Hand-over note after the visit: patrol robot for greenhouses

The customer is a specialist maker of greenhouse equipment that sells through dealers. Growers want temperature, humidity and CO2 logged against position, aisle by aisle, without sending staff round. They need a small wheeled robot that patrols on its own. Volume is 100 a year.

**Where it runs**
- At most 650 mm wide and 600 mm high, to pass between crops and under pipes. It must turn round inside a 950 mm circle at the aisle's end.
- Concrete with 20 mm door rails and ramps of 5 %. All wheels should keep their grip on the rails. Hoses 50 mm thick lie between the wheels.
- Dripping water, IP22. Nobody hoses it down.

**What it does**
- 2.5 m/s on the level service road, and two hours of patrol at 1 m/s on one charge. 24 V, to suit the dealers' chargers.
- Carries 10 kg on top, instruments and their housing included. Supplied to us: a 16-line lidar (109 mm across, 81 mm high, level view clear all round), a computer (150 x 120 x 60 mm), router and climate probe.
- A stop button within easy reach halts it from full speed within 1.5 m.

**Handling and service**
- Under 38 kg, since two people lift it, one at each end: 300 N at one hold. Trolleys push against either end with 500 N, spread across it.
- Dealers have hand tools only. They must change battery, fuses, circuit boards and wheels without taking the instruments off.

**Money and making**
- Works cost of 4,000 dollars, without the supplied instruments.
- The maker is a sheet-metal and machining shop. It will pay for two moulds at most, spread over three years, and one fitter builds each robot.

# The design

**The aisle's end decides the drive**

I start with the 950 mm turning circle. With steered wheels, even a 300 mm wheelbase at 35 degrees of lock turns about a point 430 mm from its own centreline. Over the outer front wheel that makes a circle of more than 1.5 m. Two driven wheels with castors would turn on the spot, but a small castor stalls at a 20 mm door rail. So I take four driven wheels and steer by running the two sides against each other.

Tyres of 165 x 82 mm on a 451 mm wheelbase and a 490 mm track give 616 mm of length and 580 mm of width over the clamping rings. The tyres' corners sweep a circle of about 840 mm.

I carry 30 kg as the mass, but a tally by pieces comes to 33.5 kg. Box and lidar take about 7 of the 10 kg allowed on top, which leaves 3. So I size the drive for 36.5 kg, or 90 N a wheel.

- Door rail: 90 N x 54 mm of lever = 4.9 N m a wheel.
- Ramp of 5 %: 18 N in all, or 0.4 N m a wheel.
- Turning on the spot: the tyres scrub sideways, and the drive force can lift the arms until one diagonal pair carries everything. The share of friction that the motors must overcome is the wheelbase over the diagonal, 451 / 666 = 0.68. Then 180 N x friction x 0.68 x 0.0825 m gives 7 N m at a friction of 0.7 and 10 N m at 1.0.

A hub motor rated at 5.5 N m with a 13 N m peak covers these, turning as a short overload whose heat is to be measured. Geared motors would need less current, but they add four reducers to the cost. Direct drive also leaves nothing to oil. At 0.65 N m/A, 2.5 m/s asks for 30.3 rad/s x 0.65 = 19.7 V, which a nearly empty seven-cell pack at 21 V still gives.

Each wheel runs on two 6002 bearings over a fixed 15 mm axle of 420 stainless steel. Three times the wheel's share, rounded up to 300 N, puts 16.5 N m on the axle at its clamping flat. Over a section modulus of 250 mm³ that is 66 MPa. The axle is hollow, so the 7 mm motor lead leaves through its 9 mm bore.

**Keeping four wheels down**

With rigid wheels, a door rail under one of them lifts another off the floor, and a skid-steered robot then slews. I hang each wheel on its own rocker arm, 118 mm long, with a damped spring. Rigid beams along each side, linked so that the body stays level, would need a cross shaft in the middle, where the battery belongs.

The spring has 3 mm wire, a 20 mm mean diameter and 5 coils: 79,000 x 3⁴ / (8 x 20³ x 5) = 20 N/mm. The shock acts on 41 mm of lever against the wheel's 110, so the wheel feels 2.7 N/mm. A 20 mm rail under one wheel works each spring by about 5 mm at the wheel. That changes each wheel's load by 14 N, out of 90 N. Travel is about 15 mm each way.

The arms are milled from 20 mm 6061 plate in two hands. They turn in polymer bushes on 8 mm shoulder screws. At 300 N each of an arm's two bushes sees about 650 N, or 650 / (8 x 10) = 8 MPa.

**A box that holds the corners apart**

A tube frame would need jigs and many short welds. A laser-cut, folded frame locates itself, and the shop already makes such parts. A 2 mm tray forms the floor. Two 3 mm S355 bulkheads stand across it and take the four corner brackets, and two ties join the bulkheads. The deck closes the top through the rail screws. I estimate 50 MPa in the bulkheads and deck with a wheel at 300 N, and about 130 MPa in the frame without the deck. This is to be tested, and nobody should drive it with the deck off.

The battery, 24 V and 15 Ah, sits low between the bulkheads. Fuses and relays fill the rear bay, and the controller fills the front one. A drive board for each motor lies beside the pack.

**Skin, and where the two moulds go**

The sides are flat facets, so I fold them from 1.5 mm 5052, and one piece fits both sides. The ends need recesses, screw bosses and wheel-arch cheeks, which would take many small sheet parts. They get the two moulds, in ASA. With its mould spread over 300 pieces I estimate 118 dollars a cover, against 200 or more sintered from powder. The plastic also lets the receiver's aerials sit inside. Bulkheads, end plates, bumpers and side shells all serve both ends or both sides, which saves drawings and set-ups.

The instruments ride in an aluminium box on two extruded rails. Stacked up, deck top 222, rails 15, box 205, lidar plate 4 and lidar 81 make 527 mm. Steel covers would weigh three times as much for the same sheet.

**Water from above, hands from below**

The deck laps foam seals on the bay walls and on both end covers, and drips beyond them. The boards are varnished, and the tray drains through a plug. The belly hatch faces down and needs no gasket.

Each motor lead loops over its arm, so the loop takes the swing. It enters the bulkhead through a slot open to the side, with its plug on. One lead rises through deck and box floor with power, CAN and both stop circuits.

Either of two stop buttons, on the box's back and front, drops the drive relays and makes the drives short their motor windings. The windings take the energy of that stop. In ordinary braking a resistor is switched in when the supply passes 32 V.

The fitter welds and coats the frame, then fits power board, corners, wheels and end covers. The drive and control boards, bumpers, shells, deck, rails and box follow. The battery goes in from below, where a turn-bar holds it while the hatch is off. Then the main fuse plugs in from above, and the fuse lid goes on last.

For service, drive and control boards come out through the battery's window. A wheel leaves with its motor and lead after four clamp screws, with the battery out and one side shell off.

**Against the brief**

- Width 580 mm of 650, height 527 mm of 600, turning circle 840 mm of 950: met.
- Hose of 50 mm: met. Between the wheels, the hubs' seal bosses are lowest, at 62 mm, then the arms' ends, at 64 mm in full droop.
- Door rails and ramp: torque and travel suffice; grip on wet concrete to be tested.
- 2.5 m/s on the level: not shown. 24 V leaves 4 V for losses, still to be worked out from drag and winding resistance. On a nearly empty pack only about 1 V is left, so that is to be tested.
- Two hours: 360 Wh allows 180 W, and the electronics take about 50. At half efficiency the rest overcomes 65 N of drag at 1 m/s. To be tested.
- 24 V: met by the pack, but not shown for the dealers' chargers. Seven lithium cells charge to 29.4 V, so I must ask for the chargers' type, end voltage and plug.
- 10 kg on top: met, with about 3 kg free. I load the frame with 10 kg beyond box and lidar.
- Lidar's level view: met; nothing else stands as high as its window, 13 mm above the antenna.
- Stop within 1.5 m: about 1 m estimated from 3 m/s, to be tested. There is no friction brake, so on a 5 % ramp the stopped robot creeps at about 0.06 m/s: missed there. I wanted to save four brakes, but it could roll into someone. Before release, one wheel on each side needs a spring-applied brake that can hold the ramp's 18 N x 0.0825 m = 1.5 N m alone. It costs money, and the hub must grow outward to hold it, where the 650 mm limit leaves 35 mm a side. Which brake fits in there, and how the fixed axle carries it, has to be worked out. The buttons' easy reach isn't shown: one is 402 mm up on the box's back, the other 320 mm up on its front, and the box board puts them in series. A standing person must stoop to either, so the customer has to say whether that will do. With the back one alone, someone in front would have to reach over 295 mm of box.
- Mass: met at 30 kg, and at 33.5, of 38. With 10 kg on top, 1.5 kg is left for the brakes and larger hubs, whose mass has to be worked out.
- Lifting and pushing: the bumper itself holds, at about 80 and 130 MPa of the steel's 355. The thin tray round its screws is to be tested. A trolley wider than about 400 mm meets the tyres first, since they stand 39 mm further out; that is to be tested too. A full 500 N on one wing tip would bend it.
- IP22: to be tested.
- Service: partly missed. Battery, drive, control and box boards, wheels and main fuse meet it, though the robot must stand on trestles for the hatch, and the box's back must come off for its board. A motor's sensor board is changed with its wheel, since the motor opens only on a press. The main fuse plugs into a holder under the fuse lid, since a soldered one would bring the whole power board out. The four drive fuses and those for logic and charging need holders there too. The power and light boards come out only with box and deck off. No robot should leave the shop until the fuse lid's opening is wide enough for the power board, and the nose comes off with the deck on, to free the light board. The opening is 76 mm long and the board 98. Brake resistor and power switch overhang the board and must move, and the lid's front edge needs another seal and screw, because the box's back stands only 4 mm ahead of the board. The nose needs screws that turn from outside, and a way out between deck and bumper.
- Cost: not costed. Folded sheet, shared pieces, direct drive and only two moulds serve it, but the 4,000 dollars must still be checked, with the two brakes counted in.
- Two moulds: met, with nose and tail. One fitter: a first build has to show it.
- Logging by position: not shown. Probe, lidar and computer are aboard; the software, and the box's heat on the probe, are to be tested.

The model doesn't have these changes yet: it still lacks the two brakes and their larger hubs, the wider opening under the fuse lid, the other fuses' holders and a nose that comes off with the deck on.

design.py (build123d, millimetres) builds the pieces and their assembly, and ends with product, the parts list, where each made piece names the folder of its shop programs. Its other words: bodies: what moves as one, the first standing still; joins: how the copies of a body hold; joints: a tree, each at 0 in the pose drawn; stops: copies that meet at the end of a range; loops: pins that close a linkage; rolls: how it runs on the floor; springs: their two ends; cables: drawn only; order: each copy with the way it comes from, and how far; show: about six seconds of the product at work; along: threaded on before the wire is fixed; carries: the load of its use; yearly: how many are made in a year; spec: the ratings, loads, sizes and flows of such a product; drives: what moves each axis; tools: tool points with their payload. Part 1 of 4:

FILE: design.py
"""Greenhouse scout robot: four hub motors on sprung rocker arms, a faceted shell, an equipment box and a lidar."""

import math
from functools import cache

from build123d import *


# ---- Stance. x runs across the robot, the nose points to -y.
WHEELBASE, TRACK = 451, 490
TYRE_D, TYRE_W, TYRE_WALL, SHOULDER_R = 165, 82, 6, 13
BEAD_GRIP, BEAD_FITTED = 0.5, 4.8  # by which rim and rings press into the tyre's beads, and what is left of a bead between ring and flange
TREAD_DEEP, TREAD_GROOVE, TREAD_PITCHES, TREAD_SIDE, TREAD_EDGE = 2.5, 2.2, 36, 27, 36
SIDEWALL_RIB_D, SIDEWALL_RIB_W, SIDEWALL_RIB_H = 134, 2.4, 0.8
BELLY_Z, DECK_Z, DECK_T = 112, 220, 2  # undersides of tray and deck
CORNERS = {"front left": (1, -1), "front right": (-1, -1), "rear left": (1, 1), "rear right": (-1, 1)}
SIDES = (1, -1)
LEAD_IN = 0.5  # chamfer of bores, spigots and shaft ends

# ---- Hub motor; z is its axis, from the tyre's middle outward
RING_D, RING_BORE, RING_T = 120, 90, 5
BEAD_Z = 40  # faces that clamp the tyre
HUB_SCREWS, HUB_PCD = 6, 102
RIM_D, RIM_BORE, RIM_STEP_BORE, RIM_Z, WELL_D, WELL_Z, WELL_RAMP = 110, 94, 92, 37, 101, 15, 16  # the magnet ring stops on the bore's step
FLANGE_D, FLANGE_Z = 116, BEAD_Z - BEAD_FITTED  # the rim's flanges behind the beads
RIM_TAP, RIM_DRILL = 10, 13
SPIGOT, PILOT, BOSS_D, BOSS_Z, BOSS_STEP, CAP_Z, DOME_D = 2, 1, 40, 50, 3, 45, 60
BEARING_BORE, BEARING_D, BEARING_W, BEARING_Z, BEARING_PRESS = 15, 32, 9, 31, 0.02  # 6002-2RS C3 in an N7 seat, with retaining compound for when the cover is hot
SEAL_D, SEAL_W, SEAL_Z, SEAL_LIP_D, RELIEF_D, RELIEF_H = 26, 7, 48, 17, 25, 1.5
STATOR_D, STACK_Z0, STACK_Z1, COIL_END, SLOTS, MAGNETS, AIR_GAP, MAGNET_T = 83, -16, 28, 5, 27, 30, 0.5, 2.5
AXLE_COLLAR_D, AXLE_SEAT_D, AXLE_SEAT_Z, AXLE_BORE, AXLE_BORE_Z, AXLE_FLAT = 19, 17, -2, 9, -12, 6
AXLE_PLAY, STATOR_PRESS, END_FLOAT = 0.012, 0.03, 0.2  # g6 slides in the arm and the standing inner rings; tight in the stator; between the bearings
YOKE_R0, YOKE_R1, TERMINAL_R, TERMINAL_W, TERMINAL_L = 22, 27, 18, 12, 12
LEAD_D, LEAD_SEAL_D, LEAD_SEAL_L, LEAD_SEAL_DEEP = 7, 9.6, 6, 8  # a rubber sleeve shuts the axle's bore and grips the lead
KEY_W, KEY_L, KEY_Z, KEY_DEEP, LEAD_SLOT_W, LEAD_SLOT_L, LEAD_SLOT_Z = 5, 20, 12, 3, 8, 22, -18  # DIN 6885
HALL_R0, HALL_R1, HALL_SPAN, HALL_Z, HALL_SCREW_R, HALL_SCREW_ANGLE, HALL_PLUG = 19.5, 43, 104, -22.5, 23.5, 24, (33, 45)
HALL_TURN, HALL_APART = 6.5 * 360 / SLOTS, 3 * 360 / SLOTS  # a latch sits in every third slot opening, 240 electrical degrees from the next
LATCH, LATCH_R, LATCH_PLAY = (1.5, 4, 3.2), 40.5, 0.1  # TO-92 flat

# ---- Rocker arm; x from the robot's middle, y from the pivot to the axle
ARM_L, ARM_DROP, ARM_SWING, ARM_T = 118, 21, 8, 20
ARM_X0, ARM_X1, CARRIER_X0, CARRIER_X1, CARRIER_END = 84.3, 145.7, 125, 192, 137
ARM_HEEL, ARM_HEEL_R, WINDOW_R = 10, 8, 4.5
AXLE_END_X, CLAMP_X, CLAMP_W, CLAMP_L, CLAMP_T, CLAMP_STEP = 158, 176, 28, 36, 6, 5.5
CLAMP_HOLES = [(CLAMP_X + dx, ARM_L + dy) for dx in (-8.5, 8.5) for dy in (-12.5, 12.5)]
EYE_Y, EYE_SLOT_X0, EYE_SLOT_X1, EYE_PIN, EYE_TAP, EYE_DRILL = 100, 130, 141, 6, 12, 15
ARM_OUTLINE = [(ARM_X0, -ARM_HEEL), (ARM_X1, -ARM_HEEL), (ARM_X1, 22), (CARRIER_X1, 98), (CARRIER_X1, CARRIER_END),
               (CARRIER_X0 + 6, CARRIER_END), (CARRIER_X0, 112), (CARRIER_X0, 94), (112, 82), (ARM_X0, 14)]
ARM_WINDOWS = [[(EYE_SLOT_X0, 110), (EYE_SLOT_X0, 91), (122, 82), (98, 16), (131, 16), (149, 46), (149, 83), (EYE_SLOT_X1, 91), (EYE_SLOT_X1, 110)],
               [(157, 56), (179, 92), (157, 92)]]
LEAD_POCKET_Z, THROAT_W = -5, 10  # the motor lead's pocket runs into the axle's bore through a rounded throat, whose cheeks stop the axle
THROAT_X0, THROAT_X1, THROAT_Y0, THROAT_Y1 = AXLE_END_X - 2, AXLE_END_X + 5, ARM_L - THROAT_W / 2, ARM_L + THROAT_W / 2
LEAD_POCKET = [(140, 109), (151, 109), (THROAT_X0, THROAT_Y0), (THROAT_X1, THROAT_Y0), (THROAT_X1, THROAT_Y1), (THROAT_X0, THROAT_Y1), (152, 126), (140, 126)]
PIN_D, BUSH_D, BUSH_L, BUSH_FLANGE = 8, 10, 10, 1  # ISO 7379 shoulder screws in polymer bushes
PIVOT_Y = WHEELBASE / 2 - ARM_L * math.cos(math.radians(ARM_DROP))
PIVOT_Z = TYRE_D / 2 + ARM_L * math.sin(math.radians(ARM_DROP))

# ---- Shock; z from the lower eye to the upper one. It is filled three quarters with 2000 cSt silicone oil; the air takes up the rod's volume.
SHOCK_X, SHOCK_L, SHOCK_LEAN, EYE_W = 136, 105, 45, 9
SPRING_D, SPRING_WIRE, SPRING_COILS, SPRING_Z, SPRING_FITTED, SPRING_FREE = 23, 3, 5, 25, 34, 40.5
FOOT_D, FOOT_NECK_Z, FOOT_SEAT_T, FOOT_SPIGOT_D, FOOT_POST_D, FOOT_TOP, FOOT_TAP, FOOT_DRILL, FOOT_BUSH_D = 14, 17, 3, 16.4, 12, 34.5, 10, 13, 8
DAMPER_D, DAMPER_Z, DAMPER_BORE, DAMPER_BORE_Z, DAMPER_THREAD_Z, DAMPER_FLAT_Z, COLLAR_H = 16, 50, 11, 88, 74, 95, 7
GLAND_THREAD, GLAND_HEAD, GLAND_L, GLAND_BORE, GLAND_SEAT, GUIDE_L = 12, 4, 7, 8, 8, 6
ROD_D, ROD_THREAD, ROD_THREAD_L, PISTON_D, PISTON_H, BUFFER_T = 6, 4, 8, 10.9, 6, 6
SPANNER_R, ORIFICE_D, ORIFICE_R, TOMMY_D, TOMMY_Z = 5.7, 1.2, 4.2, 2, 37
GLAND_RING, GLAND_RING_BORE, GLAND_RELIEF, COLLAR_SCREW, COLLAR_HOLE_D, COLLAR_HOLE_DEEP = (10, 1.5), 13, 2, 3, 3, 1.5
SPACER_D, SPACER_WALL, SPACER_LONG, SPACER_SHORT = 12, 1.8, 47, 6


def lower_eye(swing=0):
    """y and z of the shock's lower eye, with the arm raised by swing."""
    drop = math.radians(ARM_DROP - swing)
    return PIVOT_Y + EYE_Y * math.cos(drop), PIVOT_Z - EYE_Y * math.sin(drop)


TOP_EYE = (lower_eye()[0] - SHOCK_L * math.cos(math.radians(SHOCK_LEAN)), lower_eye()[1] + SHOCK_L * math.sin(math.radians(SHOCK_LEAN)))
DROOP, BUMP = math.dist(lower_eye(-ARM_SWING), TOP_EYE) - SHOCK_L, SHOCK_L - math.dist(lower_eye(ARM_SWING), TOP_EYE)
PISTON_Z = DAMPER_Z + GLAND_L + round(DROOP, 1)

# ---- Frame
FRAME_T, BAY_X, TRAY_X, BULKHEAD_Y, END_Y, TAB_W = 2, 67, 160, 96, 205, 24
DRAIN, DRAIN_HOLE, WEEP_D = (-72, -82), 12, 3  # the rubber drain plug under the tray
FIT = 0.2  # play where a bulkhead drops over the tray's neck, which locates it for welding; it butts against the walls
BULKHEAD_T, BULKHEAD_GAP, BULKHEAD_SILL, FLANGE_X = 3, 110, 160, 136  # the leads are laid into the gap from above
END_WINDOW = (110, 31, 189.5)  # width, height, middle
TIE_X, TIE_TOP, TIE_PASS, TIE_PASS_Y, TIE_WINDOW = 140, 212, (22, 34), 74, (80, 44)  # behind the brackets' outer cheeks
BRACKET_T, BRACKET_X, BRACKET_W, BRACKET_Z0, BRACKET_Z1 = 3, 115, 70, 113, 198
BRACKET_HOLES = [(dx, z) for dx in (-17, 17) for z in (124, 150)]  # a straight driver reaches them under the end plates
LEAD_X, LEAD_Z = 160, 170  # where a motor lead passes the bulkhead
BUMPER_T, BUMPER_FOOT_Y, BUMPER_KNEE_Y, BUMPER_Y, BUMPER_KNEE_Z, BUMPER_WING_X, BUMPER_TIP = 4, 166, 216, 269, 138, 121, (147, 257)
BUMPER_HOLES = [(x, y) for x in (-35, 35) for y in (176, 194)]

# ---- Shell: the corners of its facets on the left side, toward the tail; the rest is their mirror
BROW, HIP, WAIST, SILL = Vector(162, 248, DECK_Z), Vector(180, 150, 185), Vector(189, 0, 167.5), Vector(160, 120, BELLY_Z + FRAME_T)
SHELL_T, SHELL_SEAM, SHELL_GAP, SHELL_TOP_X, SHELL_TOP_Y, SHELL_FOOT_X, SHELL_FOOT_Y = 1.5, 0.8, 0.3, 138, 195, 144, 88
NOSE_WALL, CHEEK_EDGE, CHIN_Y, CHIN_Z, JAW_Y, JAW_Z, ARCH_Y = 3, 1.1, 240, 188, 228, 158, 196
NOTCH_X, NOTCH_FRONT_X, NOTCH_BACK_X, NOTCH_Z = 120, 101, 98, 209
NOTCH_Y, DRIP_Y, BAY_SEAL_W, BAY_SEAL_X = 212, 216, 6, 94  # the deck laps a sealed land on nose and tail, and drips onto the slope beyond it
FOAM_T, FOAM_FITTED = 3, 2  # seals of closed-cell EPDM sponge
BADGE, BADGE_DEEP = [(51, 171), (66, 182), (66, 185)], 3  # the sunk field under the light
LIGHT_L, LIGHT_H, LIGHT_T, LIGHT_Y, LIGHT_Z = 200, 15, 3, 220, 198
NOSE_BOSSES, NOSE_BOSS_D, BOSS_REACH = [(s * 48, z) for s in SIDES for z in (169, 210.5)], 9, 40  # a straight driver reaches them through the bulkheads' gaps
DRAFT, BOSS_DRAFT = 0.7, 1  # of nose and tail, whose moulds open along y
PANEL_W, PANEL_H, PANEL_Y, PANEL_Z, PANEL_PITCH = 140, 30, 230, 190, 38  # the tail's controls
RAIL_W, RAIL_H, RAIL_L, RAIL_X, RAIL_Y, RAIL_WALL = 45, 15, 390, 115, 20, 2
SLOT_W, SLOT_ROOM, SLOT_LIP, SLOT_DEEP = 6.2, 11.5, 3, 9.2  # slot 6 of 30-series profiles
RAIL_Z, RAIL_SCREW_Y = DECK_Z + DECK_T, BULKHEAD_Y + 13
RISER_Y = 78  # where the lead rises into the box

# ---- Equipment box
BOX_T, BOX_X, BOX_FRONT, BOX_BACK, BOX_H, BEVEL, LIP = 2, 150, -198, 97, 205, 60, 22
BOX_Z = RAIL_Z + RAIL_H
ROOF_Z = BOX_Z + BOX_H
BOX_SCREW_X, LOW_SCREW_Z, HIGH_SCREW_Z, SIDE_SCREW_Y, BEVEL_SCREWS = 137, 273, 351, (-155, 48), (22, 68)
SHELF_Z, SHELF_Y, SHELF_WINDOW = 362, (-175, 65), (150, 56, -27)
VENT_Y, VENT_Z, VENT_L, VENT_H, VENT_T, VENT_SLOTS, VENT_PITCH, VENT_SLOT_W = 20, 410, 136, 52, 1.5, 7, 6, 3
VENT_HOLES = [(dy, dz) for dy in (-62, 62) for dz in (-17, 17)]
LIDAR_D, LIDAR_Y, LIDAR_BASE, LIDAR_WINDOW, LIDAR_CAP, LIDAR_PLATE_T = 109, -24, 24, 40, 17, 4
LIDAR_HOLES, LIDAR_DOWELS = [(x, y) for x in (-31, 31) for y in (-31, 31)], [(-44, 0), (44, 0)]
LIDAR_Z, LIDAR_LEAD_Y, LIDAR_LEAD_Z = ROOF_Z + LIDAR_PLATE_T, 58, 17
FAN_S, FAN_T, FAN_PITCH, STOP_X, STOP_Z, FRONT_STOP_Z = 40, 10, 32, 25, 402, 320  # the front button's contacts lie between computer and shelf
ANTENNA_AT, ANTENNA_D, ANTENNA_H, ANTENNA_STUD, ANTENNA_STUD_L = (80, 35), 46, 15, 10, 12  # on the roof, under the lidar's lowest beam

# ---- What the covers hide: sizes, places and screw holes of the bought units
BATTERY, BATTERY_PLAY, BATTERY_KEY, STRAP_W, STRAP_FOOT, STRAP_TAB = (150, 130, 83), 1, 14, 40, 22, 24  # a cut corner lets the pack in one way only
PLUG_RECESS, PACK_PLUG, PACK_PLUG_H, LEAD_NOTCH, BATTERY_GRIP = (49, 39, 46), (-44, 46), 21, (24, 18), (32, -40)  # in the pack's underside, and the tray's notch for its lead
PAD, PAD_X, PAD_T, PAD_FITTED = (32, 40), 46, 7, 5.5  # on the hatch; they press the pack into its cage
BAR_L, BAR_W, BAR_T, BAR_PITCH, BAR_SHUT, BAR_OPEN = 184, 24, 3, 170, 28, 50  # the turn-bar under the pack, and its angles from y
BATTERY_Z, HATCH, HATCH_ENDS = BELLY_Z + PAD_FITTED, (184, 142), (120, 176)  # the battery comes out through the belly
LID, LID_OPENING, LID_SPACER_D = (158, 104), (120, 76), 7  # over the fuses, behind the box
RESISTOR, RESISTOR_FOOT, RESISTOR_HOLES, RESISTOR_Y, RESISTOR_Z = (50, 14, 15), (30, 2), [(-20, -11), (20, 11)], 170, 198  # on the rear bay's wall
UNITS = {"Computer": ((150, 120, 60), (0, -120, BOX_Z + BOX_T), [(x, y) for x in (-50, 50) for y in (-50, 50)]),
         "Router": ((100, 70, 28), (65, -125, SHELF_Z), [(-35, 0), (35, 0)]),
         "Lidar interface": ((60, 60, 28), (-60, -130, SHELF_Z), [(-18, 0), (18, 0)]),
         "Climate probe": ((30, 46, 64), (-122, VENT_Y, SHELF_Z), [(0, -13), (0, 13)])}
RECEIVER, RECEIVER_Y, RECEIVER_Z = (12, 44, 25), -172, 190
AERIAL, AERIAL_X, AERIAL_Z, AERIAL_FEED = (40, 12, 1), -95, 175, 15  # the receiver's two, inside the plastic chins of nose and tail

# ---- Circuit boards: outline, screw holes and sockets (kind, x, y)
BOARD_T, STANDOFF_H, LIGHT_STANDOFF_H = 1.6, 10, 5
# On a board, only sockets with the same pin-out are alike, so no plug fits where it would do harm.
SOCKETS = {"Motor socket": (26.4, 9.6, 24), "Bus socket": (18, 9.6, 24), "Computer socket": (9.6, 9.6, 24), "Power socket": (5.4, 9.6, 24), "Battery socket": (21, 10.4, 30),
           "Brake socket": (10.2, 5.2, 19), "Riser socket": (12.7, 7.4, 18), "Button socket": (7.9, 7, 16.5), "Control socket": (22.4, 5.8, 10), "Stop socket": (12.4, 5.8, 10),
           "Signal socket": (10, 5.8, 10), "Light socket": (7.4, 5.8, 10)}
BOARDS = {"Drive board": ((58, 84), [(x, y) for x in (-24, 24) for y in (-37, 37)], {"supply": ("Bus socket", 0, -30), "motor": ("Motor socket", 0, 28)}),
          "Power board": ((120, 98), [(x, y) for x in (-55, 55) for y in (-44, 44)],
                          {**{corner: ("Bus socket", 21 * k - 25.5, -27.5) for k, corner in enumerate(("rear right", "front right", "front left", "rear left"))},
                           "box": ("Riser socket", 6, -41.5), "control": ("Control socket", 27, -41.5), "battery": ("Battery socket", PACK_PLUG[0], -12),
                           "brake": ("Brake socket", 53.5, -22), "charge": ("Power socket", -PANEL_PITCH, 37), "meter": ("Signal socket", 0, 43),
                           "button": ("Button socket", PANEL_PITCH, 35)}),
          "Control board": ((116, 60), [(x, y) for x in (-53, 53) for y in (-25, 25)],
                            {"supply": ("Control socket", 44, 8), "light": ("Light socket", 0, -22), "receiver": ("Signal socket", -38, 10)}),
          "Box board": ((130, 70), [(x, y) for x in (-60, 60) for y in (-30, 30)],
                        {"chassis": ("Riser socket", 0, 22), "lidar": ("Signal socket", -40, -22), "computer": ("Computer socket", 0, -22),
                         "stop": ("Stop socket", STOP_X, -22), "front stop": ("Stop socket", -STOP_X, -22), "router": ("Signal socket", 38, -22), "fan": ("Signal socket", 51, -22)}),
          "Light board": ((LIGHT_L, 14), [(-82, 0), (82, 0)], {})}
DRIVE_X, DRIVE_Y, POWER_Y, CONTROL_Y, BOX_BOARD_Y = 109, 46, 150, -133, 12
THICK_PINS = {"Battery socket": (11, 4.6), "Brake socket": (5, 1.8), "Button socket": (3.96, 1.7)}  # pitch and hole of XT90, XT30 and JST VH
(XT90_PITCH, XT90_HOLE), PEGS, PEG_D = THICK_PINS["Battery socket"], [(-6, 2.44), (6, 2.44)], 1.02  # the riser's socket has two pegs
MAIN_FUSE, FUSE_PITCH, FUSE_SLOT, MAIN_RELAY, RELAY_PITCH, RELAY_SLOT = (-44, 12), 17, (9.5, 1.6), (-10, 8), 22, (10, 2.6)  # the tabs of the fuse's holder and of the relay, in the power board
FUSE_HOLDER, FUSE_BODY, FUSE_BLADE = (13, 32, 16), (9, 29, 22), (0.8, 8, 12)  # across, along and high
CLEAR = {3: 3.4, 4: 4.5, 5: 5.5, 6: 6.6}  # clearance holes
CLINCH = {3: (4.2, 6.3, 1.5), 4: (5.4, 7.9, 2), 5: (6.4, 8.7, 2), 6: (8.7, 11, 4)}  # shank, body and height of clinch nuts
STANDOFF_D, BOARD_SPACER_D, GROMMET_HOLE, RISER_HOLE, RISER_D = 4.2, 6, 14, 20, 6  # the riser's plug passes its holes
X, Y, Z = Vector(1, 0, 0), Vector(0, 1, 0), Vector(0, 0, 1)
UP = (Align.CENTER, Align.CENTER, Align.MIN)
DOWN = (Align.CENTER, Align.CENTER, Align.MAX)


# ================================================================ features that many pieces share
def seat(at, z=Z, x=None):
    return Plane(at, x_dir=x, z_dir=z).location


def holes(spots, d, through=12):
    """Round holes through a wall, at (point, axis) pairs."""
    with Locations(*[seat(at, axis) for at, axis in spots]):
        Cylinder(d / 2, through, mode=Mode.SUBTRACT)


def outline(corners, plane=Plane.XY):
    """A polygon; a corner with a third number is rounded by that radius."""
    with BuildSketch() as flat:
        Polygon(*[c[:2] for c in corners], align=None)
        for radius in sorted({c[2] for c in corners if len(c) > 2}):
            fillet([v for v in flat.vertices() if any(c[2:] == (radius,) and math.dist(c[:2], (v.X, v.Y)) < 1e-4 for c in corners)], radius)
    face = flat.face()
    return plane * (face if face.normal_at().Z > 0 else -face)


def turned(corners, mode=Mode.ADD):
    """Revolves a section of (radius, z) corners about z."""
    revolve(outline(corners, Plane.XZ), Axis.Z, mode=mode)


def window(plane, wide, high, radius=4, through=6):
    with BuildSketch(plane) as opening:
        RectangleRounded(wide, high, radius)
    extrude(opening.sketch, through, both=True, mode=Mode.SUBTRACT)


def paired(half):
    """A symmetric outline from its half on the +x side."""
    return half + [(-p[0], *p[1:]) for p in reversed(half)]


def fold_sheet(t, *facets, corner=2):
    """Sheet metal from the sharp corners of its facets. Facets that share an edge are joined by a bend of inner radius t;
    the metal lies on the side toward which the second facet folds. Free corners are rounded."""
    facets = [[Vector(p) for p in facet] for facet in facets]
    edges = [list(zip(facet, facet[1:] + facet[:1])) for facet in facets]
    normals = [sum((a.cross(b) for a, b in rim), Vector()).normalized() for rim in edges]
    inward = [[n.cross(b - a).normalized() for a, b in rim] for n, rim in zip(normals, edges)]
    metal, setback, bends = {}, [{} for _ in facets], []
    for j in range(1, len(facets)):
        for i in range(j):
            for m, (a, b) in enumerate(edges[i]):
                for n, (c, d) in enumerate(edges[j]):
                    along = (b - a).normalized()
                    reach = sorted((p - a).dot(along) for p in (c, d))
                    if any((p - a).cross(along).length > 1e-4 for p in (c, d)) or min(reach[1], (b - a).length) - max(reach[0], 0) < t:
                        continue
                    out, on = -inward[i][m], inward[j][n]
                    metal.setdefault(i, normals[i] * math.copysign(1, normals[i].dot(on)))
                    angle, hinge, hollow = out.get_angle(on), out.cross(on).normalized(), on.dot(metal[i]) > 0
                    metal[j] = metal[i].rotate(Axis((0, 0, 0), hinge), angle)
                    setback[i][m] = setback[j][n] = (2 * t if hollow else t) * math.tan(math.radians(angle / 2))
                    bends.append((i, m, j, n, along, hinge, angle, 2 * t if hollow else -t))
    flats = []
    for i, facet in enumerate(facets):
        flat, plane, count = [], Plane(facet[0], z_dir=metal[i]), len(facet)
        for k, p in enumerate(facet):
            u, v, s, r = inward[i][k - 1], inward[i][k], setback[i].get((k - 1) % count, 0), setback[i].get(k, 0)
            flat.append(p + (u * (s - r * u.dot(v)) + v * (r - s * u.dot(v))) / (1 - u.dot(v) ** 2))
        free = [k not in setback[i] and (k - 1) % count not in setback[i] and min((p - flat[k - 1]).length, (p - flat[(k + 1) % count]).length) > 2.5 * corner
                for k, p in enumerate(flat)]
        extrude(outline([(*tuple(plane.to_local_coords(p))[:2], *[corner] * rounded) for p, rounded in zip(flat, free)], plane), t, dir=metal[i])
        flats.append(flat)
    for i, m, j, n, along, hinge, angle, rise in bends:
        start = flats[i][m]
        own = [t * ((m - 1) % len(flats[i]) in setback[i]), (flats[i][(m + 1) % len(flats[i])] - start).length - t * ((m + 1) % len(flats[i]) in setback[i])]
        other = sorted((flats[j][k % len(flats[j])] - start).dot(along) for k in (n, n + 1))
        a, b = start + along * max(own[0], other[0]), start + along * min(own[1], other[1])
        revolve(Face(Wire.make_polygon([a, b, b + metal[i] * t, a + metal[i] * t])), Axis(a + metal[i] * rise, hinge), angle)


def faceted(*planes):
    """The convex body that lies behind all of these planes."""
    with BuildPart() as body:
        Box(900, 900, 900)
        for plane in planes:
            split(bisect_by=plane, keep=Keep.BOTTOM)
    return body.part


def facet(a, b, c, outward):
    normal = (Vector(b) - Vector(a)).cross(Vector(c) - Vector(a))
    return Plane(a, z_dir=normal * math.copysign(1, normal.dot(outward)))


def both_sides(plane):
    o, n = plane.origin, plane.z_dir
    return [plane, Plane((-o.X, o.Y, o.Z), z_dir=(-n.X, n.Y, n.Z))]


def on_facet(plane, y, z, inset=0):
    """x of a side facet at y and z, or of a plane that far inside it."""
    o, n = plane.origin, plane.z_dir
    return o.X - (inset + n.Y * (y - o.Y) + n.Z * (z - o.Z)) / n.X


SHOULDER, FLANK, ARCH = facet(BROW, HIP, WAIST, X), facet(HIP, WAIST, SILL, X), facet(BROW, HIP, SILL, X)

# ================================================================ screw patterns: (where the head bears, the way it faces)
FLOOR_Z = BELLY_Z + FRAME_T
BEVEL_UP, BEVEL_OUT = (Y + Z).normalized(), (Z - Y).normalized()
BUMPER_SCREWS = [(Vector(x, s * y, BELLY_Z - BUMPER_T), -Z) for s in SIDES for x, y in BUMPER_HOLES]
SILL_SCREWS = [(Vector(s * 153, y, BELLY_Z), -Z) for s in SIDES for y in (-50, 50)]
SHELL_SCREWS = [(Vector(s * (BOX_X + 4), y, RAIL_Z), Z) for s in SIDES for y in (-170, 0, 170)]  # a driver passes the box
DECK_SCREWS = [(Vector(x, s * (END_Y - 13), RAIL_Z), Z) for s in SIDES for x in (-82, 82)]
RAIL_SCREWS = [(Vector(x * RAIL_X, s * RAIL_SCREW_Y, BOX_Z - SLOT_DEEP), Z) for s in SIDES for x in SIDES]
NOSE_SCREWS = [(Vector(x, s * (END_Y - FRAME_T), z), -s * Y) for s in SIDES for x, z in NOSE_BOSSES]
BRACKET_SCREWS = [(Vector(sx * BRACKET_X + dx, sy * (BULKHEAD_Y + BRACKET_T), z), sy * Y) for sx, sy in CORNERS.values() for dx, z in BRACKET_HOLES]
STRAP_SCREWS = [(Vector(x, s * (BATTERY[1] / 2 + 15), BELLY_Z), -Z) for s in SIDES for x in (-12, 12)]
HATCH_SCREWS = [(Vector(s * (HATCH[0] / 2 - 8), y, BELLY_Z - FRAME_T), -Z) for s in SIDES for y in (-35, 35)]
BAR_SCREWS = [((Y * (s * BAR_PITCH / 2)).rotate(Axis.Z, -BAR_SHUT) + Z * (BELLY_Z - FRAME_T), -Z) for s in SIDES]
RESISTOR_SCREWS = [(Vector(BAY_X, RESISTOR_Y - along, RESISTOR_Z + up), X) for along, up in RESISTOR_HOLES]
LID_Z = RAIL_Z + FOAM_FITTED
LID_SCREWS = [(Vector(s * x, POWER_Y + s * y, LID_Z + DECK_T), Z) for s in SIDES for x, y in ((LID[0] / 2 - 7, -24), (LID[0] / 2 - 7, 24), (0, LID[1] / 2 - 7))]
FRAME_SCREWS = DECK_SCREWS + HATCH_SCREWS + STRAP_SCREWS
FLOOR_SCREWS = [(Vector(s * RAIL_X, y, BOX_Z + BOX_T), Z) for s in SIDES for y in (-150, 60)]
LOW_SCREWS, SHELF_SCREWS = ([(Vector(s * BOX_X, y, z), s * X) for s in SIDES for y in SIDE_SCREW_Y] for z in (LOW_SCREW_Z, HIGH_SCREW_Z))
HOOD_SCREWS = [spot for s in SIDES for spot in (
    *[(Vector(s * BOX_SCREW_X, BOX_FRONT, z), -Y) for z in (LOW_SCREW_Z, HIGH_SCREW_Z)],
    *[(Vector(s * BOX_SCREW_X, BOX_FRONT, ROOF_Z - BEVEL) + BEVEL_UP * up, BEVEL_OUT) for up in BEVEL_SCREWS],
    *[(Vector(s * BOX_SCREW_X, y, ROOF_Z), Z) for y in (-105, 65)])]
BACK_SCREWS = [(Vector(s * BOX_SCREW_X, BOX_BACK, z), Y) for s in SIDES for z in (LOW_SCREW_Z, VENT_Z)]
BOX_SCREWS = LOW_SCREWS + SHELF_SCREWS + HOOD_SCREWS + BACK_SCREWS
VENT_SCREWS = [(Vector(s * (BOX_X + VENT_T), VENT_Y + dy, VENT_Z + dz), s * X) for s in SIDES for dy, dz in VENT_HOLES]
FAN_STUDS = [(Vector(BOX_X, VENT_Y + a * FAN_PITCH / 2, VENT_Z + b * FAN_PITCH / 2), -X) for a in SIDES for b in SIDES]
LIDAR_SCREWS = [(Vector(x, LIDAR_Y + y, ROOF_Z - BOX_T), -Z) for x, y in LIDAR_HOLES]
UNIT_SCREWS = [(Vector(at) + Vector(x, y, -BOX_T), -Z) for _, at, spots in UNITS.values() for x, y in spots]
BOARD_SEATS = [*[("Drive board", seat((sx * DRIVE_X, sy * DRIVE_Y, BELLY_Z + STANDOFF_H), Z, sy * X)) for sx, sy in CORNERS.values()],
               ("Power board", Pos(0, POWER_Y, BELLY_Z + STANDOFF_H)), ("Control board", Pos(0, CONTROL_Y, BELLY_Z + STANDOFF_H)),
               ("Light board", seat((0, FRAME_T - END_Y - LIGHT_STANDOFF_H, LIGHT_Z), -Y, X)), ("Box board", Pos(0, BOX_BOARD_Y, BOX_Z + STANDOFF_H))]
BOARD_SCREWS = [((place * Pos(x, y, BOARD_T)).position, Plane(place).z_dir) for name, place in BOARD_SEATS for x, y in BOARDS[name][1]]
# Drive and control boards stand on spacers that are screwed from under the belly, and come out through the battery's window.
SPACER_SCREWS = [(at - Z * (BOARD_T + STANDOFF_H), -Z) for at, _ in BOARD_SCREWS[:16] + BOARD_SCREWS[20:24]]
TRAY_STANDOFFS, LIGHT_STANDOFFS, BOX_STANDOFFS = ([(at - way * (BOARD_T + high), way) for at, way in spots] for spots, high in (
    (BOARD_SCREWS[16:20], STANDOFF_H), (BOARD_SCREWS[-6:-4], LIGHT_STANDOFF_H), (BOARD_SCREWS[-4:], STANDOFF_H)))


# ================================================================ frame and shell
def battery_outline(play, radius):
    x, y = (size / 2 + play for size in BATTERY[:2])
    return [(*p, radius) for p in ((x - BATTERY_KEY, -y), (x, BATTERY_KEY - y), (x, y), (-x, y), (-x, -y))]


def make_belly_tray():
    middle, end, top = BULKHEAD_Y - BULKHEAD_T - FIT, END_Y - FRAME_T, DECK_Z - FOAM_FITTED
    half = [(BAY_X, -end), (BAY_X, -middle), (TRAY_X, -middle), (TRAY_X, middle), (BAY_X, middle), (BAY_X, end)]
    wall = [(BULKHEAD_Y, BELLY_Z), (end, BELLY_Z), (end, top), (BULKHEAD_Y, top)]
    with BuildPart() as tray:
        fold_sheet(FRAME_T, [(x, y, BELLY_Z) for x, y in paired(half)], *[[(sx * BAY_X, sy * y, z) for y, z in wall] for sx, sy in CORNERS.values()])
        holes(BUMPER_SCREWS, CLINCH[5][0])
        holes(SILL_SCREWS + STRAP_SCREWS + BAR_SCREWS, CLEAR[4])
        holes(HATCH_SCREWS, CLINCH[4][0])
        extrude(outline(battery_outline(BATTERY_PLAY, 4), Plane.XY.offset(BELLY_Z)), FRAME_T, mode=Mode.SUBTRACT)
        window(Plane((PACK_PLUG[0], BATTERY[1] / 2 + BATTERY_PLAY, BELLY_Z), X, Z), LEAD_NOTCH[0], 2 * LEAD_NOTCH[1], 8)
        holes(TRAY_STANDOFFS, STANDOFF_D)
        holes(SPACER_SCREWS + RESISTOR_SCREWS, CLEAR[3])
        holes([((*DRAIN, BELLY_Z), Z)], DRAIN_HOLE)
    return tray.part


def make_bulkhead():
    inset, knee, notch = SHELL_T + 1, 176, BAY_X - 2 * FRAME_T + FIT
    half = [(notch, FLOOR_Z), (notch, BELLY_Z), (TRAY_X - 1, BELLY_Z), (round(on_facet(FLANK, BULKHEAD_Y, knee, inset)), knee),
            (round(on_facet(SHOULDER, BULKHEAD_Y, DECK_Z, inset)) - 1, DECK_Z)]
    face = BULKHEAD_Y - BULKHEAD_T
    flange = [(BAY_X + 1, face), (FLANGE_X, face), (FLANGE_X, BULKHEAD_Y + TAB_W), (BAY_X + 1, BULKHEAD_Y + TAB_W)]
    with BuildPart() as bulkhead:
        fold_sheet(BULKHEAD_T, [(x, face, z) for x, z in paired(half)], *[[(s * x, y, DECK_Z) for x, y in flange] for s in SIDES])
        window(Plane((0, face, DECK_Z), X, Y), BULKHEAD_GAP, 2 * (DECK_Z - BULKHEAD_SILL), 12)
        holes([spot for spot in BRACKET_SCREWS if spot[0].Y > 0], CLINCH[6][0], 20)
        holes([((s * LEAD_X, face, LEAD_Z), Y) for s in SIDES], GROMMET_HOLE)
        with Locations(*[(s * (LEAD_X + 15), face, LEAD_Z) for s in SIDES]):
            Box(30, 3 * BULKHEAD_T, LEAD_D + 1, mode=Mode.SUBTRACT)  # the lead is laid in from the side, with its plug on
        holes([((s * RAIL_X, RAIL_SCREW_Y, DECK_Z), Z) for s in SIDES], CLINCH[5][0])
    return bulkhead.part


def make_frame_tie():
    """Joins the two bulkheads and the floor, so that the front and rear rockers push against each other and the frame is a box."""
    with BuildPart() as tie:
        with BuildSketch():
            with Locations((0, (FLOOR_Z + TIE_TOP) / 2)):
                Rectangle(2 * (BULKHEAD_Y - BULKHEAD_T), TIE_TOP - FLOOR_Z)
                RectangleRounded(*TIE_WINDOW, 16, mode=Mode.SUBTRACT)
            with Locations(*[(s * TIE_PASS_Y, LEAD_Z) for s in SIDES]):
                RectangleRounded(*TIE_PASS, 8, mode=Mode.SUBTRACT)  # a motor lead's plug passes here
        extrude(amount=FRAME_T)
    return tie.part


def make_end_plate():
    half = [(BAY_X + FRAME_T, BELLY_Z), (BAY_X + FRAME_T, JAW_Z - 10), (BAY_X + 12, JAW_Z), (144, JAW_Z), (156, 190), (156, DECK_Z)]
    tab = [(70, 0), (100, 0), (100, TAB_W), (70, TAB_W)]
    with BuildPart() as plate:
        fold_sheet(FRAME_T, [(x, END_Y, z) for x, z in paired(half)], *[[(s * x, END_Y - y, DECK_Z) for x, y in tab] for s in SIDES])
        window(Plane((0, END_Y, END_WINDOW[2]), X, Y), *END_WINDOW[:2])
        holes([spot for spot in NOSE_SCREWS if spot[0].Y > 0], CLEAR[4])
        holes([spot for spot in DECK_SCREWS if spot[0].Y > 0], CLINCH[4][0])
        holes([((x, END_Y, LIGHT_Z), Y) for x, _ in BOARDS["Light board"][1]], STANDOFF_D)
    return plate.part


def make_corner_bracket():
    cheek = [(BULKHEAD_Y, BRACKET_Z0), (PIVOT_Y + 12, BRACKET_Z0), (PIVOT_Y + 12, PIVOT_Z + 12), (TOP_EYE[0] + 12, TOP_EYE[1] - 8),
             (TOP_EYE[0] + 12, TOP_EYE[1] + 10), (BULKHEAD_Y + 20, BRACKET_Z1), (BULKHEAD_Y, BRACKET_Z1)]
    web = [(x, BULKHEAD_Y, z) for x, z in paired([(BRACKET_W / 2, BRACKET_Z0), (BRACKET_W / 2, BRACKET_Z1)])]
    with BuildPart() as bracket:
        fold_sheet(BRACKET_T, web, *[[(s * BRACKET_W / 2, y, z) for y, z in cheek] for s in SIDES], corner=6)
        holes([((dx, BULKHEAD_Y, z), Y) for dx, z in BRACKET_HOLES], CLEAR[6])
        holes([((0, PIVOT_Y, PIVOT_Z), X), ((0, *TOP_EYE), X)], PIN_D, 2 * BRACKET_W)  # reamed in line
    return bracket.part


def make_bumper():
    foot_z, knee = BELLY_Z - BUMPER_T, BUMPER_KNEE_Z
    foot = [(x, y, foot_z) for x, y in paired([(50, BUMPER_FOOT_Y), (BAY_X, BUMPER_KNEE_Y)])]
    struts = [(BAY_X, foot_z), (109, knee), (91, knee), (65, 120), (58, knee), (45, knee), (50, 117)]
    slope = [(x, BUMPER_KNEE_Y + (BUMPER_Y - BUMPER_KNEE_Y) * (z - foot_z) / (knee - foot_z), z) for x, z in paired(struts)]
    bar = [(45, 144), (45, knee), (58, knee), (58, 144), (88, 153), (101, 153), (91, 144), (91, knee), (109, knee), (109, 143), (113, 149),
           (BUMPER_WING_X, 149), (BUMPER_WING_X, 165), (89, 165), (51, 154)]
    wing = [(BUMPER_WING_X, BUMPER_Y, 149), (*BUMPER_TIP, 153), (*BUMPER_TIP, 163), (BUMPER_WING_X, BUMPER_Y, 165)]
    with BuildPart() as bumper:
        fold_sheet(BUMPER_T, foot, slope, [(x, BUMPER_Y, z) for x, z in paired(bar)], *[[(s * x, y, z) for x, y, z in wing] for s in SIDES])
        holes([spot for spot in BUMPER_SCREWS if spot[0].Y > 0], CLEAR[5])
    return bumper.part


def make_side_shell():
    ahead = lambda p: Vector(p.X, -p.Y, p.Z)
    sill = lambda y: Vector(on_facet(FLANK, y, SILL.Z), y, SILL.Z)
    flank = [WAIST + (HIP - WAIST) * (SHELL_SEAM / HIP.Y), HIP, SILL, sill(SHELL_SEAM)]
    foot = [sill(12), sill(SHELL_FOOT_Y), Vector(SHELL_FOOT_X, SHELL_FOOT_Y - 2, SILL.Z), Vector(SHELL_FOOT_X + 4, 10, SILL.Z)]
    top = [(BROW.X, -SHELL_TOP_Y, DECK_Z), (BROW.X, SHELL_TOP_Y, DECK_Z), (SHELL_TOP_X, SHELL_TOP_Y, DECK_Z), (SHELL_TOP_X, -SHELL_TOP_Y, DECK_Z)]
    with BuildPart() as shell:
        fold_sheet(SHELL_T, [BROW, HIP, WAIST, ahead(HIP), ahead(BROW)], top, flank, [ahead(p) for p in flank], foot, [ahead(p) for p in foot])
        holes([spot for spot in SHELL_SCREWS + SILL_SCREWS if spot[0].X > 0], CLINCH[4][0])
    return shell.part


def make_deck():
    quarter = [(NOTCH_BACK_X + (NOTCH_X - NOTCH_BACK_X) * (DRIP_Y - END_Y) / (BROW.Y - END_Y), DRIP_Y, 2), (NOTCH_X, BROW.Y, 2), (BROW.X - 1, BROW.Y, 2)]
    with BuildPart() as deck:
        extrude(outline(paired(quarter + [(x, -y, r) for x, y, r in reversed(quarter)]), Plane.XY.offset(DECK_Z)), DECK_T)
        holes(SHELL_SCREWS + DECK_SCREWS, CLEAR[4])
        holes(RAIL_SCREWS, CLEAR[5], 20)
        holes([((0, RISER_Y, DECK_Z), Z)], RISER_HOLE)
        holes(LID_SCREWS, CLINCH[4][0])
        window(Plane((0, POWER_Y, DECK_Z), X, Z), *LID_OPENING)
    return deck.part


def make_bay_seal():
    """Under the deck: along both walls of a bay, and across the land of nose or tail."""
    inner, outer, back = BAY_X + 1 - BAY_SEAL_W, BAY_X + 1, END_Y + BAY_SEAL_W
    half = [(inner, END_Y), (inner, BULKHEAD_Y), (outer, BULKHEAD_Y), (outer, END_Y), (BAY_SEAL_X, END_Y), (BAY_SEAL_X, back)]
    with BuildPart() as seal:
        extrude(outline(paired(half)), FOAM_T)
    return seal.part


def drafted(plane, y):
    """A plane that lies along the mould's pull, leant in toward the front from y on."""
    return Plane(plane.origin + Y * (y - plane.origin.Y), z_dir=plane.z_dir + Y * math.tan(math.radians(DRAFT)))


BROW_FACE, CHIN_FACE = facet(BROW, (0, BROW.Y, BROW.Z), (0, CHIN_Y, CHIN_Z), Y), facet((1, CHIN_Y, CHIN_Z), (0, CHIN_Y, CHIN_Z), (0, JAW_Y, JAW_Z), Y)


def screw_boss(x, z):
    """Behind the face of nose or tail; an upper one is webbed to the wall above it."""
    with BuildPart() as boss:
        with BuildSketch(Plane((x, END_Y - 1, z), X, Y)):
            Circle(NOSE_BOSS_D / 2)
            if z > LIGHT_Z:
                Rectangle(NOSE_BOSS_D, NOSE_BOSS_D, align=(Align.CENTER, Align.MAX))
        extrude(amount=BOSS_REACH, taper=-BOSS_DRAFT)
    return boss.part


def end_cover(*recesses):
    """The moulded black end of the shell, with its two wheel-arch cheeks. Each recess(grow) is a pocket in its face."""
    under_shell = [*both_sides(drafted(SHOULDER.offset(-SHELL_T - SHELL_GAP), HIP.Y)), *both_sides(FLANK.offset(-SHELL_T - SHELL_GAP))]
    skin = [drafted(Plane.XY.offset(DECK_Z - SHELL_GAP), END_Y), drafted(Plane((0, 0, JAW_Z), z_dir=-Z), END_Y), BROW_FACE, CHIN_FACE, *both_sides(ARCH), *under_shell[:2]]
    low, land = (NOTCH_FRONT_X, BROW.Y, NOTCH_Z), drafted(Plane.XY.offset(DECK_Z - FOAM_FITTED), END_Y)
    flanks = both_sides(facet(low, (NOTCH_BACK_X, END_Y, DECK_Z), (NOTCH_X, BROW.Y, DECK_Z), -Z))
    notches = [[floor, *flanks] for floor in (facet(low, (0, BROW.Y, NOTCH_Z), (0, NOTCH_Y, land.origin.Z), -Z), Plane(land.origin, z_dir=-land.z_dir))]
    hem = facet(SILL, (0, SILL.Y, SILL.Z), (0, ARCH_Y, JAW_Z), -Z)
    outer = faceted(*skin, Plane((0, END_Y, 0), z_dir=-Y)) - [faceted(*notch) for notch in notches]
    hollow = faceted(*[p.offset(-NOSE_WALL) for p in skin], Plane((0, END_Y - 1, 0), z_dir=-Y)) - [faceted(*[p.offset(NOSE_WALL) for p in notch]) for notch in notches]
    hollow -= [recess(NOSE_WALL) for recess in recesses]
    bosses, lean = [seat((x, END_Y, z), Y) for x, z in NOSE_BOSSES], BOSS_REACH * math.tan(math.radians(BOSS_DRAFT))
    room = hollow - [screw_boss(x, z) for x, z in NOSE_BOSSES]
    with BuildPart() as cover:
        add(outer)
        for k, arch in enumerate(both_sides(ARCH)):
            # Each cheek tucks under the side shell and ends there in a blunt edge.
            tucks = [Plane(arch.offset(CHEEK_EDGE - NOSE_WALL).intersect(p).position, z_dir=p.z_dir - arch.z_dir * p.z_dir.dot(arch.z_dir)) for p in under_shell[k::2]]
            cheek = [arch, Plane(arch.offset(-NOSE_WALL).origin, z_dir=-arch.z_dir), *under_shell, *tucks, Plane((0, END_Y, 0), z_dir=Y)]
            add(faceted(*cheek, hem, Plane((0, ARCH_Y, 0), z_dir=Y)))
            add(faceted(*cheek, Plane((0, 0, JAW_Z), z_dir=-Z), Plane((0, ARCH_Y, 0), z_dir=-Y)))
        add(room, mode=Mode.SUBTRACT)
        for recess in recesses:
            add(recess(0), mode=Mode.SUBTRACT)
        for boss in bosses:
            add(hollow & boss * Solid.make_cone(2.3, 2.3 - lean, BOSS_REACH), mode=Mode.SUBTRACT)  # cored down to the wall
        with Locations(*bosses):
            Cylinder(5 / 2, 7, align=UP, mode=Mode.SUBTRACT)  # for M4 inserts
    return cover.part


def pocket(mouth, y, grow, *floor):
    """A drafted pocket from y to the front, its floor cut by these planes; grown by a wall, it is the pocket's back."""
    with BuildPart() as recess:
        with BuildSketch(Plane.XZ.offset(grow - y)):
            add(outline(mouth))
            if grow:
                offset(amount=grow, kind=Kind.INTERSECTION)
        extrude(amount=40, dir=Y, taper=-DRAFT)
        for plane in floor:
            split(bisect_by=plane.offset(grow), keep=Keep.BOTTOM)
    return recess.part


def light_recess(grow):
    sill, top = LIGHT_Z - LIGHT_H / 2 - 1, LIGHT_Z + LIGHT_H / 2 + 1
    mouth = paired([(145, sill), (156, DECK_Z - NOSE_WALL), (NOTCH_X + 1, DECK_Z - NOSE_WALL), (NOTCH_FRONT_X, top)])
    return pocket(mouth, LIGHT_Y, grow, *both_sides(facet((LIGHT_L / 2 + 2, LIGHT_Y, 0), (LIGHT_L / 2 + 2, LIGHT_Y, 1), (BROW.X, CHIN_Y - 2, 0), -Y)))


def badge_recess(grow):
    return pocket(paired(BADGE), LIGHT_Y, grow, Plane(CHIN_FACE.offset(-BADGE_DEEP).origin, z_dir=-CHIN_FACE.z_dir))


def panel_recess(grow):
    return pocket(paired([(PANEL_W / 2, PANEL_Z + s * PANEL_H / 2) for s in SIDES]), PANEL_Y, grow)


def light_window():
    with BuildPart() as opening:
        with BuildSketch(Plane((0, LIGHT_Y, LIGHT_Z), X, Y)):
            RectangleRounded(LIGHT_L - 6, LIGHT_H - 5, 2)
        extrude(amount=-NOSE_WALL)
    return opening.part


def panel_holes():
    with BuildPart() as openings:
        with BuildSketch(Plane((0, PANEL_Y, PANEL_Z), X, Y)):
            RectangleRounded(32.3, 18.3, 0.5)  # voltmeter
            for x, d in ((PANEL_PITCH, 19.3), (-PANEL_PITCH, 16.3)):  # power switch, GX16 socket
                with Locations((x, 0)):
                    Circle(d / 2)
        extrude(amount=-NOSE_WALL)
    return openings.part


def make_nose():
    cover, opening = end_cover(light_recess, badge_recess), light_window()
    with BuildPart() as nose:
        add(cover)
        add(opening, mode=Mode.SUBTRACT)
    return nose.part


def make_tail():
    cover, openings = end_cover(panel_recess), panel_holes()
    with BuildPart() as tail:
        add(cover)
        add(openings, mode=Mode.SUBTRACT)
    return tail.part


def make_diffuser():
    with BuildPart() as diffuser:
        with BuildSketch():
            RectangleRounded(LIGHT_L, LIGHT_H, 2)
        extrude(amount=LIGHT_T)
    return diffuser.part


def rail_section():
    """Outline and voids of the rail, across (x) and up (z)."""
    half = [(SLOT_W / 2, 3.5, 0.5), (SLOT_W / 2, 0, 0.5), (RAIL_W / 2, 0, 1.5), (RAIL_W / 2, RAIL_H, 1.5), (SLOT_W / 2, RAIL_H, 0.5), (SLOT_W / 2, RAIL_H - SLOT_LIP, 0.5),
            (SLOT_ROOM / 2, RAIL_H - SLOT_LIP, 0.5), (SLOT_ROOM / 2, RAIL_H - SLOT_DEEP, 0.5)]
    x0, x1 = SLOT_ROOM / 2 + RAIL_WALL, RAIL_W / 2 - RAIL_WALL
    return paired(half), [[(s * x, z, 1.5) for x, z in ((x0, RAIL_WALL), (x1, RAIL_WALL), (x1, RAIL_H - RAIL_WALL), (x0, RAIL_H - RAIL_WALL))] for s in SIDES]


def make_rail():
    rim, voids = rail_section()
    with BuildPart() as rail:
        extrude(outline(rim, Plane.XZ), RAIL_L / 2, both=True)
        for void in voids:
            extrude(outline(void, Plane.XZ), RAIL_L / 2, both=True, mode=Mode.SUBTRACT)
        with Locations(*[(0, s * RAIL_SCREW_Y - RAIL_Y, RAIL_H) for s in SIDES]):
            CounterBoreHole(CLEAR[5] / 2, 5, SLOT_LIP + 1)
    return rail.part


def make_battery_strap():
    """A cage that stays in the frame: two legs with feet, and two tabs that keep the battery from sliding sideways."""
    x, y = (size / 2 + BATTERY_PLAY + FRAME_T for size in BATTERY[:2])
    top, w = BATTERY_Z + BATTERY[2] + FRAME_T, STRAP_W / 2
    roof = paired([(w, -y), (w, -w), (x, -w), (x, w), (w, w), (w, y)])
    band = lambda a, b: [(-STRAP_W / 2, *a), (STRAP_W / 2, *a), (STRAP_W / 2, *b), (-STRAP_W / 2, *b)]
    with BuildPart() as strap:
        fold_sheet(FRAME_T, [(*p, top) for p in roof], *[band((s * y, top), (s * y, FLOOR_Z + FRAME_T)) for s in SIDES],
                   *[band((s * y, FLOOR_Z + FRAME_T), (s * (y + STRAP_FOOT - FRAME_T), FLOOR_Z + FRAME_T)) for s in SIDES],
                   *[[(s * x, -w, top), (s * x, w, top), (s * x, w, top - STRAP_TAB), (s * x, -w, top - STRAP_TAB)] for s in SIDES])
        holes(STRAP_SCREWS, CLINCH[4][0])
    return strap.part


def make_battery_bar():
    """Lies on the tray across the window and carries the pack while the hatch is off; turned, it passes the window. Two screws of the hatch lock it."""
    with BuildPart() as bar:
        with BuildSketch():
            SlotOverall(BAR_L, BAR_W)
            with GridLocations(BAR_PITCH, 0, 2, 1):
                Circle(4 / 2, mode=Mode.SUBTRACT)  # M4
        extrude(amount=BAR_T)
    return bar.part


def make_battery_hatch():
    with BuildPart() as hatch:
        with BuildSketch(Plane.XY.offset(BELLY_Z - FRAME_T)):
            RectangleRounded(*HATCH, 6)
            RectangleRounded(*HATCH_ENDS, 6)
        extrude(amount=FRAME_T)
        holes(HATCH_SCREWS + BAR_SCREWS, CLEAR[4])
        holes(STRAP_SCREWS + [(at, way) for at, way in SPACER_SCREWS if abs(at.X) < HATCH[0] / 2 and abs(at.Y) < HATCH[1] / 2], 9)  # clear the heads under the tray
    return hatch.part


def lid_plate(z, t, hole, opening=None):
    with BuildPart() as plate:
        with BuildSketch(Plane((0, POWER_Y, z), X, Z)):
            RectangleRounded(*LID, 6)
            if opening:
                RectangleRounded(*opening, 4, mode=Mode.SUBTRACT)
        extrude(amount=t)
        holes(LID_SCREWS, hole)
    return plate.part


def make_fuse_lid():
    return lid_plate(LID_Z, DECK_T, CLEAR[4])


def make_lid_gasket():
    """A spacer in each hole sets the squeeze."""
    return lid_plate(RAIL_Z, FOAM_T, LID_SPACER_D, LID_OPENING)


def make_battery_pad():
    with BuildPart() as pad:
        with BuildSketch():
            RectangleRounded(*PAD, 5)
        extrude(amount=PAD_T)
    return pad.part


# ================================================================ suspension
def arm_outline():
    """The arm's rim: round where the cutter needs it, and at the carrier's corners."""
    return [(*p, *{2: (8,), 3: (8,), 4: (2,), 5: (2,), 6: (8,), 7: (8,), 8: (8,), 9: (8,)}.get(k, ())) for k, p in enumerate(ARM_OUTLINE)]


def clamp_step():
    """The step under the clamp runs into the lead's pocket, so that the lead lifts out with the wheel."""
    x0, y0 = AXLE_END_X - WINDOW_R, ARM_L - CLAMP_L / 2 - 1
    return [(x0, y0, WINDOW_R), (CARRIER_X1 + 10, y0), (CARRIER_X1 + 10, CARRIER_END + 10), (x0, CARRIER_END + 10)]

def make_arm():
    with BuildPart() as arm:
        extrude(outline(arm_outline()), ARM_T / 2, both=True)
        fillet(arm.edges().filter_by(Axis.X).group_by(Axis.Y)[0], ARM_HEEL_R)
        for corners in ARM_WINDOWS:
            extrude(outline([(*p, WINDOW_R) for p in corners]), ARM_T, both=True, mode=Mode.SUBTRACT)
        extrude(outline(clamp_step(), Plane.XY.offset(CLAMP_STEP)), ARM_T, mode=Mode.SUBTRACT)
        extrude(outline([(*p, WINDOW_R) for p in LEAD_POCKET], Plane.XY.offset(LEAD_POCKET_Z)), ARM_T, mode=Mode.SUBTRACT)
        holes([((x, y, 0), Z) for x, y in CLAMP_HOLES], 5, ARM_T)  # M5
        with Locations(seat((ARM_X0, 0, 0), -X), seat((ARM_X1, 0, 0), X)):
            CounterSinkHole(BUSH_D / 2, BUSH_D / 2 + LEAD_IN, ARM_X1 - ARM_X0, 90)
        with Locations(seat((CARRIER_X1, ARM_L, 0), X)):
            CounterSinkHole(BEARING_BORE / 2, BEARING_BORE / 2 + LEAD_IN, CARRIER_X1 - AXLE_END_X, 90)
        with Locations(seat((CARRIER_X0, EYE_Y, 0), X)):
            Cylinder(EYE_PIN / 2, EYE_SLOT_X1 - CARRIER_X0, align=UP, mode=Mode.SUBTRACT)
        with Locations(seat((EYE_SLOT_X1, EYE_Y, 0), X)):
            Cylinder(5 / 2, EYE_TAP, align=UP, mode=Mode.SUBTRACT)  # M5
            Cylinder(4.2 / 2, EYE_DRILL, align=UP, mode=Mode.SUBTRACT)
    return arm.part


def make_mirrored_arm():
    plain = make_arm()
    with BuildPart() as arm:
        add(plain)
        mirror(about=Plane.YZ, mode=Mode.REPLACE)
    return arm.part


def make_axle_clamp():
    with BuildPart() as clamp:
        with BuildSketch():
            RectangleRounded(CLAMP_W, CLAMP_L, WINDOW_R)
            with Locations(*[(x - CLAMP_X, y - ARM_L) for x, y in CLAMP_HOLES]):
                Circle(CLEAR[5] / 2, mode=Mode.SUBTRACT)
        extrude(amount=CLAMP_T)
    return clamp.part


def eye(z, d, flat_z, way):
    """Two flats and a reamed cross hole that turn a ball end into an eye."""
    with Locations(*[(s * (EYE_W / 2 + 5), 0, flat_z + way * 20) for s in SIDES]):
        Box(10, 30, 40, mode=Mode.SUBTRACT)
    holes([((0, 0, z), X)], d, 30)


def make_shock_foot():
    seat_z = SPRING_Z - FOOT_SEAT_T
    with BuildPart() as foot:
        turned([(0, 0), (FOOT_D / 2, 0), (FOOT_D / 2, FOOT_NECK_Z), (SPRING_D / 2, seat_z), (SPRING_D / 2, SPRING_Z), (FOOT_SPIGOT_D / 2, SPRING_Z),
                (FOOT_SPIGOT_D / 2, SPRING_Z + 3), (FOOT_POST_D / 2, SPRING_Z + 5), (FOOT_POST_D / 2, FOOT_TOP), (0, FOOT_TOP)])
        Sphere(FOOT_D / 2, arc_size2=0, align=DOWN)
        eye(0, FOOT_BUSH_D, FOOT_NECK_Z - 1, -1)
        with Locations((0, 0, FOOT_TOP)):
            Hole(ROD_THREAD / 2, FOOT_TAP)
            Hole(3.3 / 2, FOOT_DRILL)
    return foot.part


def make_damper_body():
    with BuildPart() as body:
        turned([(GLAND_THREAD / 2, DAMPER_Z + GLAND_RELIEF), (GLAND_RING_BORE / 2, DAMPER_Z + GLAND_RELIEF), (GLAND_RING_BORE / 2, DAMPER_Z + 0.3),
                (GLAND_RING_BORE / 2 + 0.3, DAMPER_Z), (DAMPER_D / 2 - LEAD_IN, DAMPER_Z), (DAMPER_D / 2, DAMPER_Z + LEAD_IN), (DAMPER_D / 2, SHOCK_L), (0, SHOCK_L), (0, DAMPER_BORE_Z),
                (DAMPER_BORE / 2, DAMPER_BORE_Z), (DAMPER_BORE / 2, DAMPER_Z + GLAND_L + 2), (GLAND_THREAD / 2, DAMPER_Z + GLAND_L + 2)])
        with Locations((0, 0, SHOCK_L)):
            Sphere(DAMPER_D / 2, arc_size1=0, align=UP)
        eye(SHOCK_L, BUSH_D, DAMPER_FLAT_Z, 1)
    return body.part


def make_gland():
    z0, z1, r = DAMPER_Z - GLAND_HEAD, DAMPER_Z + GLAND_L, GLAND_THREAD / 2
    with BuildPart() as gland:
        turned([(ROD_D / 2 + 0.1, z0), (DAMPER_D / 2, z0), (DAMPER_D / 2, DAMPER_Z), (r - 0.7, DAMPER_Z), (r - 0.7, DAMPER_Z + GLAND_RELIEF), (r, DAMPER_Z + GLAND_RELIEF), (r, z1 - 0.7), (r - 0.7, z1),
                (GLAND_BORE / 2 + 0.3, z1), (GLAND_BORE / 2, z1 - 0.3), (GLAND_BORE / 2, z1 - GLAND_SEAT), (ROD_D / 2 + 0.1, z1 - GLAND_SEAT)])
        with Locations(*[(s * SPANNER_R, 0, z0) for s in SIDES]):
            Hole(1, 2)  # for a pin spanner
    return gland.part


def make_piston_rod():
    tip, r = FOOT_TOP - ROD_THREAD_L, ROD_THREAD / 2
    with BuildPart() as rod:
        turned([(0, tip), (r - LEAD_IN, tip), (r, tip + LEAD_IN), (r, FOOT_TOP - 1.5), (r - LEAD_IN, FOOT_TOP - 1.5), (r - LEAD_IN, FOOT_TOP), (ROD_D / 2 - 0.3, FOOT_TOP),
                (ROD_D / 2, FOOT_TOP + 0.8), (ROD_D / 2, PISTON_Z), (PISTON_D / 2, PISTON_Z), (PISTON_D / 2, PISTON_Z + PISTON_H), (0, PISTON_Z + PISTON_H)])
        holes([((s * ORIFICE_R, 0, PISTON_Z + PISTON_H / 2), Z) for s in SIDES], ORIFICE_D, PISTON_H)  # oil orifices
        holes([((0, 0, TOMMY_Z), X)], TOMMY_D)  # for the pin that holds the rod while the foot is screwed on; the buffer covers it
    return rod.part


def make_spring_collar():
    with BuildPart() as collar:
        Cylinder(SPRING_D / 2, COLLAR_H, align=UP)
        chamfer(collar.edges().filter_by(GeomType.CIRCLE), LEAD_IN)
        Hole(DAMPER_D / 2)  # M16 x 1
        holes([((-SPRING_D / 2, 0, COLLAR_H / 2), X)], COLLAR_SCREW, SPRING_D / 2)  # M3, locks the setting
        holes([((0, s * SPRING_D / 2, COLLAR_H / 2), Y) for s in SIDES], COLLAR_HOLE_D, 2 * COLLAR_HOLE_DEEP)  # for a hook spanner
    return collar.part


def tube(d, bore, length):
    with BuildPart() as piece:
        Cylinder(d / 2, length, align=UP)
        Hole(bore / 2)
    return piece.part


def make_shock_spring():
    return tube(SPRING_D, SPRING_D - 2 * SPRING_WIRE, SPRING_FITTED)


def make_buffer():
    return tube(FOOT_POST_D + 2, ROD_D, BUFFER_T)


def make_long_spacer():
    return tube(SPACER_D, SPACER_D - 2 * SPACER_WALL, SPACER_LONG)


def make_short_spacer():
    return tube(SPACER_D, SPACER_D - 2 * SPACER_WALL, SPACER_SHORT)


# ================================================================ wheel and hub motor
TYRE_BORE = RIM_D - 2 * BEAD_GRIP


def tyre_section(inset):
    r, w = TYRE_D / 2 - inset, TYRE_W / 2 - inset
    bead = BEAD_Z + BEAD_GRIP - inset
    half = [(TYRE_BORE / 2, bead), (RING_D / 2 + 0.5, bead), (RING_D / 2 + 4, w), (r, w, SHOULDER_R - inset)]
    return half + [(p[0], -p[1], *p[2:]) for p in reversed(half)]
